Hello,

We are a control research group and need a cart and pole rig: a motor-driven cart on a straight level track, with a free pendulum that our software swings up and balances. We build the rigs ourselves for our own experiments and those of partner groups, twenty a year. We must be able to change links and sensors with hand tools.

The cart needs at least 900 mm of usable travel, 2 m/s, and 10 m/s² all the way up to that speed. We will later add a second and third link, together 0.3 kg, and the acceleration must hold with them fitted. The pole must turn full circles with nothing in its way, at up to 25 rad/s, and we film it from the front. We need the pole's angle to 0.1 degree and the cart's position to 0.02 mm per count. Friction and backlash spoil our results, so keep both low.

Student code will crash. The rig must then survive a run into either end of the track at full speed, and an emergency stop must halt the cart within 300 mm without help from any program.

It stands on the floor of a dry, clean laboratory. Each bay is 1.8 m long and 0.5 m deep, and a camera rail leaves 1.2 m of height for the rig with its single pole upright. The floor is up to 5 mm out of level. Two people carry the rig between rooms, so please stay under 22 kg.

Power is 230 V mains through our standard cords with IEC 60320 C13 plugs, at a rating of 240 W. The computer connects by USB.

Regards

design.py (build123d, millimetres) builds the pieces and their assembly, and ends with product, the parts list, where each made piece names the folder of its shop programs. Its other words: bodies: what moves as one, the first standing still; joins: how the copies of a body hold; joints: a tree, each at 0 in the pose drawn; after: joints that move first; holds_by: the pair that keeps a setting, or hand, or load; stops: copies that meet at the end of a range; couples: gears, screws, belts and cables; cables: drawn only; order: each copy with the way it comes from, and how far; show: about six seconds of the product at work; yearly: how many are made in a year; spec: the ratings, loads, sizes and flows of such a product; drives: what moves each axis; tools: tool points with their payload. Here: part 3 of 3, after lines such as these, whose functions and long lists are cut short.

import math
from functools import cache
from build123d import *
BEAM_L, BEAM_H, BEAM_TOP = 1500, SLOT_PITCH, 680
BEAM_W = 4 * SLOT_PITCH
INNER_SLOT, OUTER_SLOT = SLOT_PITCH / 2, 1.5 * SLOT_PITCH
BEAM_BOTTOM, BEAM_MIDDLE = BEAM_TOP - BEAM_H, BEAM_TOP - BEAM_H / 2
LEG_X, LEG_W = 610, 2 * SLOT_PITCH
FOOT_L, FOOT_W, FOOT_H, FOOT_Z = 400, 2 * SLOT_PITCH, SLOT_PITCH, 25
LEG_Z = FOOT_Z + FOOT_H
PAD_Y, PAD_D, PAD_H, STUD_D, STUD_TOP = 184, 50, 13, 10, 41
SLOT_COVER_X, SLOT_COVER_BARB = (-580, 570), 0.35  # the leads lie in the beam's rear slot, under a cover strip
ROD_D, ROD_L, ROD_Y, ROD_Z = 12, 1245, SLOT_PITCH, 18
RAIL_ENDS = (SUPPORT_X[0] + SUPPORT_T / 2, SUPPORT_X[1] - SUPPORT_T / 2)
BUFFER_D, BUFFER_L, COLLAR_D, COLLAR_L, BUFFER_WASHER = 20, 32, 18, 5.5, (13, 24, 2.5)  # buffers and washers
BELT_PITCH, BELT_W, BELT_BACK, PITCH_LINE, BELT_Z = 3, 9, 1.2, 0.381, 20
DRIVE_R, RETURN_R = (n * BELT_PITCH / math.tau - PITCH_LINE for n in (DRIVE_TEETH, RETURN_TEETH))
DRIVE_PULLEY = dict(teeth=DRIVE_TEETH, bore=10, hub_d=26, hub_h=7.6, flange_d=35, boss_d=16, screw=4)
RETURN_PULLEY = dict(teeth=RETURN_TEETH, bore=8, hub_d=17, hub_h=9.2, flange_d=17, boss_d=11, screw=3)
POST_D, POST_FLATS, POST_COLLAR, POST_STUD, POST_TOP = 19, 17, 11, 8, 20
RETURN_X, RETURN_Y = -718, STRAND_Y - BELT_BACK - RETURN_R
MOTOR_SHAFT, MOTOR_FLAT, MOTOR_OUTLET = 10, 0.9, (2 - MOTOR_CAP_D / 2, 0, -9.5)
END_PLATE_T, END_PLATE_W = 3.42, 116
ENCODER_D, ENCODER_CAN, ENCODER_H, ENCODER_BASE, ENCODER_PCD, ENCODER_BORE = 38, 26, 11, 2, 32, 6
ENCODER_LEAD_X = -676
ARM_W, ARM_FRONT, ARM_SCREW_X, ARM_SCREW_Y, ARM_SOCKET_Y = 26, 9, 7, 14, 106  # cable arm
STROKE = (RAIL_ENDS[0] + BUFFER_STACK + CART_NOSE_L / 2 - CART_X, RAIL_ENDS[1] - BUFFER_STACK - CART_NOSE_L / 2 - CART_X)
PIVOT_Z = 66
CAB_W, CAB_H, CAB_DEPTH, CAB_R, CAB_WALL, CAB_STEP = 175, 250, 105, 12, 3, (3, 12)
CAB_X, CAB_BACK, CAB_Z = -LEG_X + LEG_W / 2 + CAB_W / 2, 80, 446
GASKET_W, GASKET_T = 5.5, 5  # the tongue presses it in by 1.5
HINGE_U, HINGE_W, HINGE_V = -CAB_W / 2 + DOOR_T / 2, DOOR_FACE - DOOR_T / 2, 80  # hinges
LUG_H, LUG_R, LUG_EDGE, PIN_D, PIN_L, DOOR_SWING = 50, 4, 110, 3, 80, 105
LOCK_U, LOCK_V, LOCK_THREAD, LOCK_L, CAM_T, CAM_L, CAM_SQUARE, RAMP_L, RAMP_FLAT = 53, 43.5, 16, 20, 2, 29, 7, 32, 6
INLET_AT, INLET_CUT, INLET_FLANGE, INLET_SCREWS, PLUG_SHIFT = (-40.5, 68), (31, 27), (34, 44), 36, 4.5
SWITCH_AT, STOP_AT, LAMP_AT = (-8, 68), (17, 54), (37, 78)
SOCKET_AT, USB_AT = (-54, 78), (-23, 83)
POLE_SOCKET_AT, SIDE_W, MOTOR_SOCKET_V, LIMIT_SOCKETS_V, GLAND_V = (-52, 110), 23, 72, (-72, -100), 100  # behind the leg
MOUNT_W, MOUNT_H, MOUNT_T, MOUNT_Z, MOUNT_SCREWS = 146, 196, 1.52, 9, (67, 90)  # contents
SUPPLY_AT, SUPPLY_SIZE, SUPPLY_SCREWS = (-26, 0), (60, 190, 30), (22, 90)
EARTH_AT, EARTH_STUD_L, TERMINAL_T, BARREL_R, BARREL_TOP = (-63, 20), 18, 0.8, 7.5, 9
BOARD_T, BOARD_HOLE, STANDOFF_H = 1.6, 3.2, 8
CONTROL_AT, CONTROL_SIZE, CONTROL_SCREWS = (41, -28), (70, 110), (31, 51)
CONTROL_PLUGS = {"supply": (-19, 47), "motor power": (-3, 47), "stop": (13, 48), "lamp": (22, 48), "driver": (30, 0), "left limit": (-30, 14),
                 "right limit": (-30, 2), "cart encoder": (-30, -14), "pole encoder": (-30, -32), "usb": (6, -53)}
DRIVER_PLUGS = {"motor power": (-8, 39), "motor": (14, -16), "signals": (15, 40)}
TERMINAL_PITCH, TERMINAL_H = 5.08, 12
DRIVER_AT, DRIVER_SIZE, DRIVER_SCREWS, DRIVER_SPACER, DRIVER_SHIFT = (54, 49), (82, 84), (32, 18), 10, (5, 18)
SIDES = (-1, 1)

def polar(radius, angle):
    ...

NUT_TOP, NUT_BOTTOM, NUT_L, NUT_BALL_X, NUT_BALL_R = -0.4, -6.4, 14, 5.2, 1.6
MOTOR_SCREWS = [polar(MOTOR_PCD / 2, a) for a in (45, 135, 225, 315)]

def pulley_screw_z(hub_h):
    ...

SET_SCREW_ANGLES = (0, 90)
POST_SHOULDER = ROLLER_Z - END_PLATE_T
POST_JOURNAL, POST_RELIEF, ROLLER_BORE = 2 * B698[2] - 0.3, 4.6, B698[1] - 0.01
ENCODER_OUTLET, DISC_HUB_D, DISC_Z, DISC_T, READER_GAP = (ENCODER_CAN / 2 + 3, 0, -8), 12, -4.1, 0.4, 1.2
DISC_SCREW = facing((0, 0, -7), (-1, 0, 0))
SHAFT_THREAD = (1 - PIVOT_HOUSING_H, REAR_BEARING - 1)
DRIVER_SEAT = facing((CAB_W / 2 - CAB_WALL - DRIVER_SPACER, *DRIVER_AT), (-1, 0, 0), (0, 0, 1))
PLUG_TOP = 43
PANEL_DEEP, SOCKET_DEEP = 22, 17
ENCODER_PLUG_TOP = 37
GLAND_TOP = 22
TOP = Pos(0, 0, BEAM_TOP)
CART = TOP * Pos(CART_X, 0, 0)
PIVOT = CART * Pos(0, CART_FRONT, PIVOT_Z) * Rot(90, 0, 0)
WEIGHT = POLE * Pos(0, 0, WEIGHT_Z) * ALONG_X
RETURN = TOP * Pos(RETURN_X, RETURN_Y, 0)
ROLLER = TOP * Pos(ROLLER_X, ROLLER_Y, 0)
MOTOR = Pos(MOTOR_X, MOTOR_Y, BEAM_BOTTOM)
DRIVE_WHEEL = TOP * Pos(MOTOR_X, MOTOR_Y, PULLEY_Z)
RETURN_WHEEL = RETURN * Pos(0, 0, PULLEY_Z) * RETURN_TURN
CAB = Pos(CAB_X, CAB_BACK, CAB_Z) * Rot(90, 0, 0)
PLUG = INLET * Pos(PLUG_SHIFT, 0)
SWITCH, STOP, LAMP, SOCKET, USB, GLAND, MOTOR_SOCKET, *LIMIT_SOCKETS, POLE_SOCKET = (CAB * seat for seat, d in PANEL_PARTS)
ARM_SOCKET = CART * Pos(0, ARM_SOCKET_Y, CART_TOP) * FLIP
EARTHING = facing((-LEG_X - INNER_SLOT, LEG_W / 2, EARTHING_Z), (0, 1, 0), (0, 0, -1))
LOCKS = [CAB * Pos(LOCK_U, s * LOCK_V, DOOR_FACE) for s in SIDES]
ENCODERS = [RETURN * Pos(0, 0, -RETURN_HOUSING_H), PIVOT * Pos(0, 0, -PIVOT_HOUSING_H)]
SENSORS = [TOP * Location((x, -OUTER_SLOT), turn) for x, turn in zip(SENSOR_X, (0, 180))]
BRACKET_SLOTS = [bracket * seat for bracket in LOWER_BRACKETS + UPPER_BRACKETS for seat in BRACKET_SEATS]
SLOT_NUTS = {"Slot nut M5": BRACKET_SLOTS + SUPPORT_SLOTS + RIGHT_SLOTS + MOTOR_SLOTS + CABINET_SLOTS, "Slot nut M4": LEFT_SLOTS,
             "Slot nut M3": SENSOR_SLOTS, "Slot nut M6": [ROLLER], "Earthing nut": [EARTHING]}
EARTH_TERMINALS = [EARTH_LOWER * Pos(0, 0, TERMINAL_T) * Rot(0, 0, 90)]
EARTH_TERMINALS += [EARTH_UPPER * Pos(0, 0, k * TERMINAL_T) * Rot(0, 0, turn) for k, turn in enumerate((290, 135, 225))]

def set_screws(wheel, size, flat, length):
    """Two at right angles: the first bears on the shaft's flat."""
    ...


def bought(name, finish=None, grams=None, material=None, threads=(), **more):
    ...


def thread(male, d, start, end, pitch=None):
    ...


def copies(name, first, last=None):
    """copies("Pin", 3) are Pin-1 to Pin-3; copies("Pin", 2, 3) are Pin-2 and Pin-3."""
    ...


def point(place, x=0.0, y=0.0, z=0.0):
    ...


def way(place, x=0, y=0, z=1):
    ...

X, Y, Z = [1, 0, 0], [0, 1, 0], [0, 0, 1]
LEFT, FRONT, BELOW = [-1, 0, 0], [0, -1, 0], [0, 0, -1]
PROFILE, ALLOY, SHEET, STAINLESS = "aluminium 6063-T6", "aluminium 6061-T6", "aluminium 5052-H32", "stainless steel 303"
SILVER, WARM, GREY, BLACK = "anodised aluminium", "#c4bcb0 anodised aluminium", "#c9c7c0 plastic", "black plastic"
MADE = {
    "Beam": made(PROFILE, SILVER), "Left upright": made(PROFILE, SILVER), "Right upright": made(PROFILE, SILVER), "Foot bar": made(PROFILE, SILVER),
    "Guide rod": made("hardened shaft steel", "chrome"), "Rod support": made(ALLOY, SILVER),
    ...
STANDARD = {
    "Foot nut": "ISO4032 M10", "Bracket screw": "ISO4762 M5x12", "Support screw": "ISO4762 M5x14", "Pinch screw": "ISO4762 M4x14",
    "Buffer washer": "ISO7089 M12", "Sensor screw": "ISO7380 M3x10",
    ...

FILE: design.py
BLACK_SCREWS = ("Support screw", "Pinch screw", "Right plate screw", "Flag screw", "Rod set screw", "Hub set screw",
                "Return set screw", "Drive set screw", "Lower cover screw", "Dome nut", "Roller washer", "Clamp screw", "Driver screw")


def stock_pulley(grams, teeth, bore, hub_d, hub_h, screw, **_):
    ends = [[(*polar(d / 2, a), pulley_screw_z(hub_h)) for d in (hub_d, bore)] for a in SET_SCREW_ANGLES]
    return bought(f"timing pulley HTD 3M x 9, {teeth} teeth, bore {bore}, two flanges", "aluminium", grams, ALLOY, [thread(False, screw, *e) for e in ends])


FOOT, LOCK = "levelling foot M10, pad 50 with anti-slip rubber sole", "quarter-turn cam lock 16 x 20 with friction ring"
MOTOR_NAME = "pancake DC motor 24 V 50 W, 2.5 ohm, 0.35 Nm at 3.5 A, 0.95 Nm at stall, with a lead of two cores and earth"
ENCODER_NAME = "optical kit encoder 5 V, 1024 lines, bore 6"
BUSH_12, NUT_12, NUT_16 = [thread(True, 12, 0, -11, 1)], [thread(False, 12, 0, 4, 1)], [thread(False, 16, 0, 4, 1)]
SOCKET_THREADS, PLUG_THREAD = [thread(True, 16, 0, -11, 1), thread(False, 12, 11, 2, 1)], [thread(True, 12, 3, 11, 1)]
UNITS = {
    "End cap": bought("push-in end cap for profile 30 x 60, slot 8", BLACK, 8, "PA6"),
    "Slot cover": bought("cover strip for slot 8, cut to length", GREY, 11, "PP"),
    "Warning label": bought("printed vinyl label 160 x 8, 5 mm capitals: DO NOT LEAN - RIG TIPS OVER", "yellow plastic", 0.4, "PVC"),
    "Foot pad": bought(FOOT, BLACK, 22, "PA6"),
    "Foot stud": bought(FOOT, "zinc steel", 20, "steel", [thread(True, STUD_D, PAD_H, STUD_TOP)]),
    "Corner bracket": bought("corner bracket 26 x 26 x 20 for slot 8", "aluminium", 14, "aluminium A380"),
    **{f"Slot nut M{d}": bought(f"T-slot nut M{d} for slot 8, with spring ball", "zinc steel", 6, "steel", [thread(False, d, NUT_TOP, NUT_BOTTOM)])
       for d in (3, 4, 5, 6)},
    "Earthing nut": bought("earthing T-slot nut M5 for slot 8, with spring ball and teeth that cut the anodising", "zinc steel", 6, "steel",
                           [thread(False, 5, NUT_TOP, NUT_BOTTOM)]),
    "Buffer": bought(f"polyurethane tube spring {ROD_D} x {BUFFER_D} x {BUFFER_L}, 70 Shore A", "#d9d4ca plastic", 8, "TPU"),
    "Buffer collar": bought(f"rubber ring {ROD_D} x {COLLAR_D} x {COLLAR_L}, 90 Shore A", "black rubber", 1, "rubber NBR"),
    "Limit sensor": bought("inductive limit switch 24 V, PNP, normally closed, 3 mm", "#8d857a plastic", 5, "PBT-GF30"),
    "Encoder body": bought(ENCODER_NAME, BLACK, 14, "PC"),
    "Encoder disc": bought(ENCODER_NAME, "aluminium", 2, "aluminium",
                           [thread(False, 3, point(DISC_SCREW, z=ENCODER_BORE / 2), point(DISC_SCREW, z=DISC_HUB_D / 2))]),
    "Motor case": bought(MOTOR_NAME, "#8b8f8a paint", 1050, "steel", [thread(False, 4, (x, y, 0), (x, y, 10)) for x, y in MOTOR_SCREWS]),
    "Motor rotor": bought(MOTOR_NAME, "steel", 170, "steel"),
    "Drive pulley": stock_pulley(29, **DRIVE_PULLEY), "Return pulley": stock_pulley(8, **RETURN_PULLEY),
    "Belt": bought("open toothed belt HTD 3M x 9, glass cord, 3.1 m", "black rubber", 65, "rubber"),
    "Ball bushing": bought("linear ball bearing LM12UU", "steel", 42, "steel"),
    "Circlip": bought("circlip DIN 472 21 x 1", "blackened steel", 1, "spring steel", flexible=True),
    "Wave washer": bought("wave spring washer for a 608 bearing, 15.8 x 21.8 x 0.2, free height 2, 20 N at 1.2", "steel", 0.3, "spring steel", flexible=True),
    "Gland nut": bought("gland lock nut M12x1.5", BLACK, 1, "PA6", [thread(False, 12, 0, 4, 1.5)]),
    "Panel nut M12": bought("panel nut M12x1", "nickel", 3, "brass", NUT_12),
    "Panel nut M16": bought("panel nut M16x1", "nickel", 4, "brass", NUT_16),
    "Cabinet": bought("moulded wall cabinet 175 x 250 x 120, with cut-outs to order", GREY, 450, "ABS V0"),
    "Door": bought("moulded door of the wall cabinet", GREY, 165, "ABS V0"),
    "Door gasket": bought(f"foam door gasket {GASKET_W} x {GASKET_T} of the wall cabinet", "black rubber", 5, "foam"),
    "Hinge pin": bought(f"stainless hinge pin {PIN_D} x {PIN_L} of the wall cabinet", "stainless steel", 4, "stainless steel 304"),
    "Lock body": bought(LOCK, "#d6d4cf plastic", 6, "PA6-GF30", [thread(True, LOCK_THREAD, 0, -LOCK_L, 1)]),
    "Lock barrel": bought(LOCK, "chrome", 12, "zinc", [thread(False, 4, -LOCK_L - 0.8 - CAM_T, 9 - LOCK_L - CAM_T)]),
    "Lock cam": bought(f"flat cam {CAM_L} for a quarter-turn lock, square {CAM_SQUARE}", "zinc steel", 8, "steel"),
    "Earth washer": bought("toothed lock washer DIN 6798 A M4", "zinc steel", 0.2, "spring steel"),
    "Earth terminal": bought("crimp ring terminal M4, angled", "tin", 0.8, "copper"),
    "Frame terminal": bought("crimp ring terminal M5, angled", "tin", 1, "copper"),
    "Driver spacer": bought(f"hexagon spacer M3 x {DRIVER_SPACER}, tapped through", "nickel", 1.6, "brass", [thread(False, 3, 0, DRIVER_SPACER)]),
    "Power supply": bought("enclosed power supply 230 V to 24 V 10 A 240 W, fanless", "aluminium", 520, "aluminium"),
    "Mains inlet": bought("mains inlet IEC 60320 C14 250 V with fuse T3.15 A", BLACK, 16, "PA6-GF30 V0"),
    "Mains plug": bought("moulded plug IEC 60320 C13 of the mains cord, with strain relief", BLACK, 30, "PVC"),
    "Mains switch": bought("mains switch 250 V 6 A", "#2c2d2c plastic", 12, "PA6-GF30 V0", BUSH_12),
    "Stop socket": bought("panel socket M12, B-coded, 5 poles, with lead", BLACK, 10, "PA6", SOCKET_THREADS),  # no sensor's plug fits it
    "Stop plug": bought("plug M12, B-coded, on the 5 m lead of an emergency stop to IEC 60947-5-5, red mushroom head, latching, normally closed, "
                        "in a yellow housing with two fixing screws", BLACK, 12, "PA6", PLUG_THREAD),
    "Power lamp": bought("LED indicator 24 V 20 mA", "#c0281e plastic", 6, "PC", BUSH_12),
    "USB socket": bought("USB-C panel socket for a 12 mm hole, with lead", "nickel", 10, "brass", BUSH_12),
    "Encoder socket": bought("round panel socket, 4 poles", BLACK, 14, "PA6", SOCKET_THREADS),
    "Encoder plug": bought("round cable plug M12, 4 poles", BLACK, 12, "PA6", PLUG_THREAD),
    "Motor socket": bought("panel socket M12, S-coded, 2 poles and earth, 12 A, with lead", BLACK, 14, "PA6", SOCKET_THREADS),
    "Motor plug": bought("cable plug M12, S-coded, 2 poles and earth, 12 A", BLACK, 12, "PA6", PLUG_THREAD),
    "Signal socket": bought("panel socket M12, A-coded, 4 poles, with lead", BLACK, 10, "PA6", SOCKET_THREADS),
    "Signal plug": bought("cable plug M12, A-coded, 4 poles", BLACK, 12, "PA6", PLUG_THREAD),
}

PLANNED = {"Roller post": [thread(True, 6, -2, -END_PLATE_T - POST_STUD), thread(True, 6, POST_SHOULDER + POST_JOURNAL + 2, POST_SHOULDER + POST_TOP)],
           "Pivot shaft": [thread(True, 8, *SHAFT_THREAD, 1)]}
PIECES = {name: {"folder": name.lower().replace(" ", "_"), **piece, **({"threads": PLANNED[name]} if name in PLANNED else {})} for name, piece in MADE.items()}
FINISHES = dict.fromkeys(BLACK_SCREWS, "blackened steel") | {"Bracket screw": "zinc steel", "Gland": BLACK}
PIECES |= {name: bought(size, FINISHES.get(name)) for name, size in STANDARD.items()} | UNITS


def cable(d, finish, stations, radius=None):
    """A cable through (body, point) stations: straight runs with bends of that radius, or hanging free without one."""
    spots = [Vector(*p) for body, p in stations]
    heads = [(b - a).normalized() for a, b in zip(spots, spots[1:])]
    through = [(stations[0][0], spots[0], heads[0])]
    for (body, _), spot, before, after in zip(stations[1:], spots[1:], heads, heads[1:]):
        if radius:
            back = radius * math.tan(math.radians(before.get_angle(after)) / 2)
            through += [(body, spot - before * back, before), (body, spot + after * back, after)]
        else:
            through.append((body, spot, (before + after).normalized()))
    through.append((stations[-1][0], spots[-1], heads[-1]))
    kept = [t for t, then in zip(through, through[1:]) if (t[1] - then[1]).length > 0.5] + through[-1:]
    return {"d": d, "finish": finish, "through": [[body, [round(v, 2) for v in p], [round(v, 3) for v in n]] for body, p, n in kept]}


def fixed(*points):
    return [("frame", p) for p in points]


def inside(*points):
    return fixed(*[point(CAB, *p) for p in points])


def wire(colour, *points, d=2.2):
    return cable(d, f"{colour} plastic", inside(*points), 3.2 * d)


CONTROL_W = MOUNT_Z + STANDOFF_H + BOARD_T


def control_plug(name, shift=0.0, w=CONTROL_W):
    u, v = CONTROL_PLUGS[name]
    return CONTROL_AT[0] + u + shift, CONTROL_AT[1] + v, w


def driver_plug(name, shift=0.0, out=0.0):
    x, y = DRIVER_PLUGS[name]
    return point(DRIVER_SEAT, x + shift, y, BOARD_T + out)


def tab(at, shift, v=CAB_H / 2 - PANEL_DEEP):
    return at[0] + shift, v, at[1]


def at_w(p, w):
    return p[0], p[1], w


def at_v(p, v):
    return p[0], v, p[2]


POLE_HALF = TERMINAL_PITCH / 2
TERMINAL_V, TERMINAL_W = SUPPLY_SIZE[1] / 2 - 17, MOUNT_Z + MOUNT_T + 16
L_IN, N_IN, PE_IN, PLUS_OUT, MINUS_OUT = ((SUPPLY_AT[0] + u, TERMINAL_V, TERMINAL_W) for u in (-7, -14, -21, 14, 21))
INLET_L, INLET_PE, INLET_N = ((INLET_AT[0] + PLUG_SHIFT, CAB_H / 2 - 26, INLET_AT[1] + w) for w in (7, 0, -7))
INLET_EARTH, SUPPLY_EARTH, MOTOR_EARTH, FRAME_EARTH = (point(CAB.inverse() * seat, BARREL_R, 0, BARREL_TOP) for seat in EARTH_TERMINALS)
SIDE_U, RISER_U, OVER_W = SOCKET_DEEP - CAB_W / 2, -61, 50  # inside, the leads rise beside the supply and cross over it
SLOT_Y, BEHIND_Y, DROP_X = BEAM_W / 2 - 5.8, BEAM_W / 2 + 6, -LEG_X - 26


def plugged(seat, reach):
    """The last stations of a lead that ends in a plug."""
    return point(seat, z=ENCODER_PLUG_TOP + reach), point(seat, z=ENCODER_PLUG_TOP)


def motor_wire(colour, side):
    """From the motor's socket to the driver."""
    v, end = MOTOR_SOCKET_V + 2.5 * side, driver_plug("motor", side * POLE_HALF, TERMINAL_H)
    return wire(colour, (SIDE_U, v, SIDE_W), (RISER_U, v, SIDE_W), (RISER_U, v, end[2]), (-20, end[1], end[2]), end, d=2.4)


def sensor_lead(k):
    """Toward the rod supports, across the beam at their feet, along its rear slot, and down behind the left leg."""
    x, z = RAIL_ENDS[k] - 2 * SIDES[k], BEAM_TOP + 1.4
    run = [point(SENSORS[k], z=1.4), (x, -OUTER_SLOT, z), (x, BEHIND_Y + 1, z), (x, BEHIND_Y + 1, BEAM_MIDDLE)]
    if k:
        mouth, lip = (SLOT_Y + 2.8, BEAM_MIDDLE + 2.7), (SLOT_Y + 1, BEAM_MIDDLE + 5)  # it lies above the motor's lead, behind the slot's lip
        run += [(x - 20, *mouth), (x - 35, *lip), (DROP_X + 6, *lip), (DROP_X - 9, *mouth), (DROP_X - 19, BEHIND_Y + 14, BEAM_MIDDLE + 1)]
    corner, end = plugged(LIMIT_SOCKETS[k], 12 + 4 * k)
    return cable(2.6, "black rubber", fixed(*run, (corner[0], BEHIND_Y + 8, CAB_Z), corner, end), 8)


def socket_lead(v, name):
    """From a socket in the cabinet's side to the control board."""
    return wire("black", (SIDE_U, v, SIDE_W), (RISER_U, v, SIDE_W), (RISER_U, v, OVER_W), control_plug(name, 0, OVER_W), control_plug(name), d=2.6)


ENCODER_OUT = point(ENCODERS[0], *ENCODER_OUTLET)
LEG_SLOT_X = -LEG_X - LEG_W / 2 + 5.5
POLE_OUT, POLE_BEND = (point(ENCODERS[1] * Pos(ENCODER_OUTLET), reach) for reach in (0, 14.2))
MOTOR_OUT, MOTOR_LEAD_X = point(MOTOR, *MOTOR_OUTLET), 746

# Rails and what they feed
#   230 V 1.2 A: cord, fused inlet, mains switch, supply. The tabs wear insulating boots.
#   Earth: the inlet's terminal lies under the stud's first nut; under the second lie those of the supply, the motor case and the frame.
#   24 V 10 A from the supply: control board, where a 0.75 A fuse feeds relay coil, limit sensors, lamp and 5 V converter.
#   24 V behind a 10 A fuse: driver board. Its two half bridges feed the motor through relay K1 (16 A), a 12 A plug and 1 mm2 cores,
#     with 3.5 A rated; a comparator holds the current to 9.5 A, in reversals too, and a chopper holds the rail under 28 V on braking.
#   3.3 V 0.1 A on each board: logic, comparators and the current amplifier.
#   5 V 1 A from the converter: controller module and both encoders, whose A and B reach it through 3.3 V buffers. USB links it to a computer.
#   A limit sensor blocks the drive toward its end, so that the bridge shorts the motor: 17 N for each m/s. The cart can still back off.
#   The stop button cuts K1's coil, whose break contact shorts the motor, and clears a latch that shuts the bridge's inputs. So do 2.3 m/s,
#   and a mean 36 W into the motor. Only a new edge from the controller starts it again. The encoders stay live. There is no holding brake or fan.
#   Every outside lead is laid in the open and, but for the frame's earth, plugs into the cabinet; the hanging one has a plug at each end.
CABLES = [
    cable(6.5, "black rubber", fixed(point(PLUG, z=PLUG_TOP), point(PLUG, 1, -1, PLUG_TOP + 6), (-516, 26, 631), (-500, 50, 632), (-481, 82, 615),
                                     (-470, 98, 580), (-471, 98, 445),
                                     (-473, 100, 305), (-475, 112, 218), (-468, 150, 120), (-497, 200, 48), (-572, 228, 12), (-620, 240, 4))),
    # Toward the emergency stop beside the computer; like the mains cord, it is drawn as far as the floor behind the rig
    cable(4, "black rubber", fixed(point(STOP, z=ENCODER_PLUG_TOP), point(STOP, z=61), (-440, 98, 632), (-440, 98, 3), (-440, 240, 3)), 20),
    cable(3.6, "black rubber", [("cart", p) for p in (POLE_OUT, POLE_BEND, point(CART, 0, ARM_SOCKET_Y, PIVOT_Z), point(ARM_SOCKET, z=-SOCKET_DEEP))], 11),
    cable(4, "black rubber", [("cart", p) for p in plugged(ARM_SOCKET, 6)[::-1]]
          + fixed((9, 127, 569), (-36, 156, 460), (-60, 174, 393), (-184, 202, 266), (-308, 207, 217), (-418, 197, 219), (-492, 177, 248),
                  (-534, 164, 301), (-552, 158, 405), (-548, 152, 520), *plugged(POLE_SOCKET, 6))),
    cable(3.6, "black rubber", fixed(ENCODER_OUT, (ENCODER_LEAD_X, *ENCODER_OUT[1:]), (ENCODER_LEAD_X, RETURN_Y, 625), (-673, RETURN_Y, 590),
                                     (-654, -INNER_SLOT, 557), (LEG_SLOT_X, -INNER_SLOT, 543),
                                     (LEG_SLOT_X, -INNER_SLOT, 77), (-648, -INNER_SLOT, 60), (-646, -44, 60), (-634, -46, 89), (-603, -45, 134),
                                     (-567, -40, 200), (-553, -20, 240), *plugged(SOCKET, 14)), 11),
    cable(5.6, "black rubber", fixed(MOTOR_OUT, (MOTOR_LEAD_X, *MOTOR_OUT[1:]), (MOTOR_LEAD_X, BEHIND_Y + 12, MOTOR_OUT[2]), (712, BEHIND_Y + 6, BEAM_MIDDLE),
                                     (676, SLOT_Y, BEAM_MIDDLE), (SLOT_COVER_X[0] - 10, SLOT_Y, BEAM_MIDDLE), (DROP_X, BEHIND_Y + 4, BEAM_MIDDLE),
                                     *plugged(MOTOR_SOCKET, 19)), 17),
    sensor_lead(0), sensor_lead(1),
    cable(3, "green plastic", fixed(point(EARTHING, BARREL_R, 0, BARREL_TOP), point(EARTHING, BARREL_R, 0, BARREL_TOP + 10), point(GLAND, z=GLAND_TOP + 20))
          + inside((RISER_U, GLAND_V, SIDE_W), (RISER_U, GLAND_V, OVER_W - 6), at_w(FRAME_EARTH, OVER_W - 6), FRAME_EARTH), 9),
    motor_wire("red", -1), motor_wire("black", 1),
    wire("green", (SIDE_U, MOTOR_SOCKET_V, SIDE_W), (RISER_U, MOTOR_SOCKET_V, SIDE_W), (RISER_U, MOTOR_SOCKET_V, 40), at_w(MOTOR_EARTH, 40), MOTOR_EARTH),
    socket_lead(LIMIT_SOCKETS_V[0], "left limit"), socket_lead(LIMIT_SOCKETS_V[1], "right limit"),
    wire("black", (*POLE_SOCKET_AT, SOCKET_DEEP), (*POLE_SOCKET_AT, 44), (-74, 90, 58), (-74, -40, 58), control_plug("pole encoder", 0, 58),
         control_plug("pole encoder"), d=3),
    wire("brown", INLET_L, at_v(INLET_L, 88), tab(SWITCH_AT, -2.5, 88), tab(SWITCH_AT, -2.5)),
    wire("brown", tab(SWITCH_AT, 2.5), tab(SWITCH_AT, 2.5, TERMINAL_V), at_w(L_IN, 52), L_IN),
    wire("blue", INLET_N, at_v(INLET_N, TERMINAL_V + 4), at_w(N_IN, 44), N_IN),
    wire("green", INLET_PE, at_v(INLET_PE, 62), at_w(INLET_EARTH, 56), INLET_EARTH),
    wire("green", PE_IN, at_w(PE_IN, 46), at_w(SUPPLY_EARTH, 46), SUPPLY_EARTH),
    *[wire(colour, end, at_w(end, 48), control_plug("supply", shift, 48), control_plug("supply", shift, CONTROL_W + TERMINAL_H))
      for colour, end, shift in (("red", PLUS_OUT, -POLE_HALF), ("black", MINUS_OUT, POLE_HALF))],
    *[wire(colour, control_plug("motor power", shift, CONTROL_W + TERMINAL_H), control_plug("motor power", shift, 42),
           driver_plug("motor power", shift, 34), driver_plug("motor power", shift, TERMINAL_H))
      for colour, shift in (("red", -POLE_HALF), ("black", POLE_HALF))],
    wire("grey", control_plug("driver"), control_plug("driver", 0, 42), (44, 20, 58), driver_plug("signals", 0, 28), driver_plug("signals"), d=3),
    *[wire(colour, tab(at, 2 * shift, CAB_H / 2 - deep), tab(at, 2 * shift, 70), control_plug(name, shift, 44), control_plug(name, shift), d=1.4)
      for at, deep, name, colour in ((STOP_AT, SOCKET_DEEP, "stop", "yellow"), (LAMP_AT, PANEL_DEEP, "lamp", "white")) for shift in (-1.25, 1.25)],
    wire("black", tab(SOCKET_AT, 2.5, PANEL_DEEP - CAB_H / 2), tab(SOCKET_AT, 2.5, -70), control_plug("cart encoder", 0, 62),
         control_plug("cart encoder"), d=3),
    wire("black", tab(USB_AT, 2.5, PANEL_DEEP - CAB_H / 2), tab(USB_AT, 2.5, -88), control_plug("usb", 0, 55), control_plug("usb"), d=3),
]


def put(names, side=None, travel=30):
    step = {"put": [names] if isinstance(names, str) else list(names)}
    return step | {"from": side, "travel": travel} if side else step


def group(name, steps, side, travel):
    return [{"group": name, "steps": steps}, put("@" + name, side, travel)]


def each(name, seats, travel=30, first=1):
    """Copies that come straight out of their seats, those of one direction in one step."""
    ways = [way(seat) for seat in seats]
    return [put([f"{name}-{first + k}" for k, w in enumerate(ways) if w == side], side, travel)
            for side in [w for k, w in enumerate(ways) if w not in ways[:k]]]


def slot_nuts(belongs, axis, low, high):
    """The nuts of one profile slide in from its nearer end, the furthest first."""
    nuts = [(point(seat), f"{name}-{k + 1}") for name, seats in SLOT_NUTS.items() for k, seat in enumerate(seats) if belongs(point(seat), way(seat))]
    runs = {}
    for spot, name in nuts:
        side = 1 if high - spot[axis] < spot[axis] - low else -1
        runs.setdefault((round(min(high - spot[axis], spot[axis] - low)), side), []).append(name)
    return [put(names, [side * (k == axis) for k in range(3)], depth + 10) for (depth, side), names in sorted(runs.items(), reverse=True)]


def leg_steps(k):
    side, name = SIDES[k], ("Left", "Right")[k]
    two = (2 * k + 1, 2 * k + 2)
    foot = [put(f"Foot bar-{k + 1}"), *slot_nuts(lambda p, n: p[2] == LEG_Z and p[0] * side > 0, 1, -FOOT_L / 2, FOOT_L / 2)]
    foot += [put(f"End cap-{n}", [0, t, 0]) for n, t in zip(two, SIDES)]
    for n in two:
        foot += group(f"levelling foot {n}", [put([f"Foot pad-{n}", f"Foot stud-{n}"]), put(f"Foot nut-{n}", Z)], BELOW, 30)
    upright = [put(f"{name} upright-1"), *slot_nuts(lambda p, n: n[2] == 0 and p[0] * side > 0, 2, LEG_Z, BEAM_BOTTOM)]
    steps = foot + group(f"{name.lower()} upright", upright, Z, 30)
    steps += [put(copies("Corner bracket", 4 * k + 1, 4 * k + 4), Z, 40), *each("Bracket screw", BRACKET_SLOTS[8 * k:8 * k + 8], first=8 * k + 1)]
    return group(f"{name.lower()} leg", steps, BELOW, 30) + [put(copies("Corner bracket", 4 * k + 9, 4 * k + 12), BELOW, 40),
            *each("Bracket screw", BRACKET_SLOTS[8 * k + 16:8 * k + 24], first=8 * k + 17)]


def bearing(name, k):
    return [f"{name} bearing outer-{k}", f"{name} bearing inner-{k}"]


def encoder_steps(k, side):
    return [put([f"Encoder body-{k}", f"Encoder disc-{k}"], side), put(copies("Encoder screw", 2 * k - 1, 2 * k), side), put(f"Disc set screw-{k}", LEFT, 20)]


def lock_steps(k):
    return [put([f"Lock body-{k}", f"Lock barrel-{k}"], FRONT), put(f"Panel nut M16-{k}", Y), put(f"Lock cam-{k}", Y), put(f"Cam washer-{k}", Y),
            put(f"Cam screw-{k}", Y)]


ORDER = [
    put("Beam-1"), *slot_nuts(lambda p, n: p[2] in (BEAM_TOP, BEAM_BOTTOM), 0, -BEAM_L / 2, BEAM_L / 2),
    *leg_steps(0), *leg_steps(1),
    *group("return end", [
        put("Return housing-1"), put(bearing("Return", 2), Z), put(["Return spindle-1", "Return spacer-1"], Z, 45), put(bearing("Return", 1), Z, 45),
        put("Left plate-1", Z, 40), put(copies("Return housing screw", 4), Z), *encoder_steps(1, BELOW), put("Return pulley-1", Z),
        *each("Return set screw", set_screws(RETURN_WHEEL, RETURN_PULLEY, 0, 0), 10)], Z, 50),
    put(copies("Left plate screw", 4), Z),
    put("Right plate-1", Z), put(copies("Right plate screw", 4), Z), put("Roller post-1", Z),
    *group("roller", [put("Roller-1"), put(bearing("Roller", 2), BELOW), put(bearing("Roller", 1), BELOW)], Z, 30), put("Roller washer-1", Z),
    put("Dome nut-1", Z),
    *group("motor", [
        put("Motor plate-1"), put(copies("Guide pin", 2), Z), put("Jack block-1", Z), put(copies("Jack block screw", 2), BELOW),
        put(["Motor case-1", "Motor rotor-1"], Z), put(copies("Motor screw", 4), BELOW), put("Drive pulley-1", Z),
        *each("Drive set screw", set_screws(DRIVE_WHEEL, DRIVE_PULLEY, 0, 0), 15)], BELOW, 80),
    put("Jack screw-1", X), put(copies("Motor plate screw", 4), BELOW),
    {"group": "guide", "steps": [
        put("Carriage-1"), put("Switch flag-1", BELOW), put(copies("Flag screw", 2), FRONT),
        put("Circlip-1", LEFT), put("Ball bushing-1", X, 50), put("Circlip-2", X),
        put("Circlip-3", LEFT), put("Ball bushing-2", X, 90), put("Bushing spacer-1", X, 60), put("Ball bushing-3", X, 40), put("Circlip-4", X),
        put(copies("Guide rod", 2), X, ROD_L),
        *[step for k, side in ((1, LEFT), (2, X)) for step in (
            put([f"Buffer washer-{k}", f"Buffer washer-{k + 2}"], side, 70), put(f"Buffer-{k}", side, 70),
            put([f"Buffer collar-{k}", f"Buffer collar-{k + 2}"], side, 40), put(copies("Rod support", 2 * k - 1, 2 * k), side))]]},
    put("@guide", Z, 60),
    put(copies("Support screw", 8), Z, 45), put(["Pinch screw-1", "Pinch screw-3"], FRONT), put(["Pinch screw-2", "Pinch screw-4"], Y),
    put(copies("Limit sensor", 2), Z), put(copies("Sensor screw", 2), Z),
    {"put": ["Belt-1"], "in_place": "wound"},  # through the carriage and round the pulleys; once its ends are clamped, the jack screw tensions it
    {"put": copies("Belt clamp", 2), "path": [[0, -3, 0], [0, 0, 40]]}, put(copies("Clamp screw", 4), FRONT),
    *group("cable arm", [put("Cable arm-1"), put("Signal socket-4", BELOW), put("Panel nut M16-8", Z)], Z, 30), put(copies("Arm screw", 2), Z),
    *group("pivot", [
        put("Pivot housing-1"), put("Wave washer-1", FRONT, 40), put(bearing("Pivot", 2), FRONT, 40), put("Inner spacer-1", FRONT),
        put(bearing("Pivot", 1), FRONT),
        put("Front plate-1", FRONT), put(copies("Front plate screw", 4), FRONT), put("Pivot shaft-1", FRONT, 60), put("Pivot shim-1", Y),
        put("Pivot nut-1", Y), *encoder_steps(2, Y),
        *group("encoder cover", [put("Encoder cover-1"), put(copies("Insert M3", 4), FRONT)], Y, 70), put(copies("Front plate screw", 7, 10), FRONT)], Z, 80),
    put(copies("Front plate screw", 5, 6), FRONT),
    *group("lower cover", [put("Lower cover-1"), put(copies("Cover post", 2), Z)], BELOW, 30), put(copies("Lower cover screw", 2), BELOW, 40),
    put("Slot cover-1", Y, 10), put("Warning label-1", FRONT), put("Warning label-2", Y),
    *group("cabinet", [
        put("Cabinet-1"), put(copies("Insert M4", 4), FRONT, 120), put(copies("Insert M4", 5, 8), Y),
        put("Cabinet bracket-1", Y, 50), put(copies("Back screw", 4), Y), put("Signal socket-3", Y),
        {"put": ["Panel nut M16-7"], "path": [[0, -25, 0], [0, 0, -15], [0, -95, 0]]},
        *group("chassis", [
            put("Mounting plate-1"), put(copies("Clinch nut", 4) + copies("Standoff", 4) + ["Earth stud-1"], Y),
            *[put(name, FRONT) for name in ("Earth washer-1", "Earth terminal-1", "Earth nut-1", *copies("Earth terminal", 2, 4), "Earth washer-2",
                                            "Earth nut-2")],
            put("Power supply-1", FRONT), put(copies("Supply screw", 4), FRONT), put("Control board-1", FRONT),
            put(copies("Board screw", 4), FRONT)], FRONT, 120),
        put(copies("Mounting screw", 4), FRONT, 120),
        {"group": "driver", "steps": [put("Driver board-1"), put(copies("Driver spacer", 4), X), put(copies("Board screw", 5, 8), LEFT)]},
        {"put": ["@driver"], "path": [[-12, 0, 0], [0, -120, 0]]}, put(copies("Driver screw", 4), X),
        put(["Gland-1", "Motor socket-1", *copies("Signal socket", 2)], LEFT), put(["Gland nut-1", *copies("Panel nut M16", 4, 6)], X, 16),
        put(["Mains inlet-1", "Mains switch-1", "Stop socket-1", "Power lamp-1"], Z, 32), put(copies("Inlet screw", 2), Z),
        put(copies("Inlet nut", 2), BELOW, 25), put(["USB socket-1", "Encoder socket-1"], BELOW),
        put([*copies("Panel nut M12", 2), "Panel nut M16-9"], BELOW, 25), put(["Panel nut M12-3", "Panel nut M16-3"], Z, 25),
        {"group": "door", "steps": [put("Door-1"), put("Door gasket-1", Y), *lock_steps(1), *lock_steps(2)]},
        {"put": ["@door"], "path": [[-4.8, 0, 0], [0, -40, 0]]}, put("Hinge pin-1", BELOW, PIN_L + 5), put("Hinge pin-2", Z, PIN_L + 5)], Y, 120),
    put(copies("Cabinet screw", 4), Y), put("Frame terminal-1", Y), put("Earthing screw-1", Y),
    put(["Mains plug-1", "Stop plug-1"], Z, 20), put(["Encoder plug-1", "Signal plug-4"], BELOW, 20), put(["Motor plug-1", *copies("Signal plug", 2)], LEFT, 20),
    put("Signal plug-3", Y, 20),
    put("Hub-1", FRONT), put("Hub set screw-1", X), put("Sleeve-1", Z, 60), put("Pendulum rod-1", Z, 70), put("Rod set screw-1", FRONT),
    put("Tip weight-1", Z, 40), put("Weight screw-1", LEFT), put("Weight screw-2", X),
]

BODIES = {
    "frame": ["Beam-1"],
    "cart": ["Carriage-1", *copies("Ball bushing", 3), "Bushing spacer-1", *copies("Circlip", 4), "Switch flag-1", *copies("Flag screw", 2),
             *copies("Belt clamp", 2), *copies("Clamp screw", 4),
             "Cable arm-1", *copies("Arm screw", 2), "Signal socket-4", "Panel nut M16-8", "Signal plug-4",
             "Front plate-1", *copies("Front plate screw", 10), "Pivot housing-1", *copies("Pivot bearing outer", 2),
             "Wave washer-1", "Encoder body-2", *copies("Encoder screw", 3, 4), "Encoder cover-1", *copies("Insert M3", 4)],
    "pendulum": ["Pivot shaft-1", *copies("Pivot bearing inner", 2), "Inner spacer-1", "Pivot shim-1", "Pivot nut-1", "Encoder disc-2",
                 "Disc set screw-2", "Hub-1", "Hub set screw-1", "Rod set screw-1",
                 "Sleeve-1", "Pendulum rod-1", "Tip weight-1", *copies("Weight screw", 2)],
    "rotor": ["Motor rotor-1", "Drive pulley-1", *copies("Drive set screw", 2)],
    "return wheel": ["Return spindle-1", *copies("Return bearing inner", 2), "Return pulley-1", *copies("Return set screw", 2),
                     "Encoder disc-1", "Disc set screw-1"],
    "roller": ["Roller-1", *copies("Roller bearing outer", 2)],
    "door": ["Door-1", "Door gasket-1", *copies("Hinge pin", 2), *copies("Lock body", 2), *copies("Panel nut M16", 2)],
    **{name: [f"{piece}-{k}" for piece in ("Lock barrel", "Lock cam", "Cam washer", "Cam screw")] for k, name in ((1, "lower lock"), (2, "upper lock"))},
}

JOINS = [
    *[[f"End cap-{k}", f"Foot bar-{(k + 1) // 2}", "press"] for k in range(1, 5)],
    ["Slot cover-1", "Beam-1", "snap"],
    *[[name, "Beam-1", "glue"] for name in copies("Warning label", 2)],
    *[[f"Rod support-{k}", f"Guide rod-{2 - k % 2}", "clamp"] for k in range(1, 5)],
    *[[f"Buffer collar-{k}", f"Guide rod-{(k + 1) // 2}", "press"] for k in range(1, 5)],
    *[[name, "Guide rod-1", "press"] for name in copies("Buffer", 2)],
    *[[washer, pad, "glue"] for washer, pad in zip(copies("Buffer washer", 4), copies("Buffer", 2) + copies("Buffer collar", 3, 4))],
    *[[name, "Motor plate-1", "press"] for name in copies("Guide pin", 2)],
    *[[name, "Return spindle-1", "press"] for name in copies("Return bearing inner", 2)],
    *[[name, "Roller-1", "press"] for name in copies("Roller bearing outer", 2)],
    ["Pivot bearing outer-1", "Pivot housing-1", "glue"],
    *[[name, "Encoder cover-1", "press"] for name in copies("Insert M3", 4)],  # knurled inserts, set hot, here and in the cabinet
    *[[name, "Cabinet-1", "press"] for name in copies("Insert M4", 8)],
    *[[name, "Mounting plate-1", "press"] for name in (*copies("Clinch nut", 4), *copies("Standoff", 4), "Earth stud-1")],
    *[[name, "Door-1", "press"] for name in copies("Hinge pin", 2)],
    ["Door gasket-1", "Door-1", "glue"],
    ["Mains plug-1", "Mains inlet-1", "press"],  # its sprung contacts hold it, and it pulls out by hand
]

RATED_TORQUE, PEAK_TORQUE, TOP_SPEED = 350, 950, 2000  # N mm at the motor, and mm a second
PULL_RADIUS = DRIVE_R + PITCH_LINE

product = {
    "name": "Cart and pole inverted pendulum rig",
    "yearly": 20,
    "pieces": PIECES,
    "bodies": BODIES,
    "joins": JOINS,
    "joints": [
        {"name": "cart", "type": "slide", "on": "frame", "moves": "cart", "at": point(CART, 0, ROD_Y, ROD_Z), "axis": X, "range": list(STROKE)},
        {"name": "pendulum", "type": "hinge", "on": "cart", "moves": "pendulum", "at": point(PIVOT), "axis": Y, "holds_by": "hand"},
        {"name": "motor", "type": "hinge", "on": "frame", "moves": "rotor", "at": point(DRIVE_WHEEL), "axis": Z},
        {"name": "return pulley", "type": "hinge", "on": "frame", "moves": "return wheel", "at": point(RETURN_WHEEL), "axis": Z},
        {"name": "roller", "type": "hinge", "on": "frame", "moves": "roller", "at": point(ROLLER, z=BELT_Z), "axis": Z},
        *[{"name": name, "type": "hinge", "on": "door", "moves": name, "at": point(lock), "axis": Y, "range": [0, 90],
           "holds_by": [f"Lock barrel-{k}", f"Lock body-{k}"]}
          for k, name, lock in zip((1, 2), ("lower lock", "upper lock"), LOCKS)],
        {"name": "door", "type": "hinge", "on": "frame", "moves": "door", "at": point(CAB, HINGE_U, 0, HINGE_W), "axis": BELOW, "range": [0, DOOR_SWING],
         "after": {"lower lock": 90, "upper lock": 90}, "holds_by": "hand"},
    ],
    "stops": [{"joint": "cart", "at": at, "between": ["Carriage-1", name]} for at, name in zip(STROKE, copies("Buffer washer", 2))]
             + [{"joint": "door", "at": DOOR_SWING, "between": ["Door-1", "Cabinet-1"]}],
    "couples": [
        {"follows": "motor", "drive": "cart", "ratio": -math.degrees(1 / PULL_RADIUS), "between": ["Drive pulley-1", "Belt clamp-2"], "belt": "Belt-1"},
        {"follows": "return pulley", "drive": "motor", "between": ["Return pulley-1", "Drive pulley-1"], "belt": "Belt-1"},
        {"follows": "roller", "drive": "motor", "between": ["Roller-1", "Drive pulley-1"], "belt": "Belt-1", "crossed": True},
    ],
    "drives": [{"joint": "cart", "by": ["Motor case-1", "Motor rotor-1"], "rated": round(RATED_TORQUE / PULL_RADIUS),
                "peak": round(PEAK_TORQUE / PULL_RADIUS), "speed": TOP_SPEED, "brake": False}],
    "tools": [{"on": "Tip weight-1", "at": point(WEIGHT), "payload_kg": 0.3}],  # a second and third link
    "cables": CABLES,
    "order": ORDER,
    "show": [
        {"move": {"cart": -60, "pendulum": 180}, "seconds": 0.9},
        {"move": {"cart": 180, "pendulum": 245}, "seconds": 0.6},
        {"move": {"cart": -260, "pendulum": 70}, "seconds": 0.8},
        {"move": {"cart": 120, "pendulum": 356}, "seconds": 1.0},
        {"move": {"cart": -520, "pendulum": 365}, "seconds": 1.2},
        {"move": {"cart": 400, "pendulum": 356}, "seconds": 1.4},
        {"move": {"cart": 0, "pendulum": 360}, "seconds": 1.0},
    ],
    "spec": {"grams": 18000, "size": [1620, None, 1070], "volts": 230, "watts": 240,
             "loads": [{"on": "Rod support-3", "newtons": 600, "way": X, "at": point(TOP, RAIL_ENDS[1], -ROD_Y - ROD_D / 2 - 2, ROD_Z)},  # a hit on the buffer
                       {"on": "Return pulley-1", "newtons": 500, "way": X, "at": point(RETURN, -RETURN_R, 0, BELT_Z)}]},  # both strands in such a hit
}
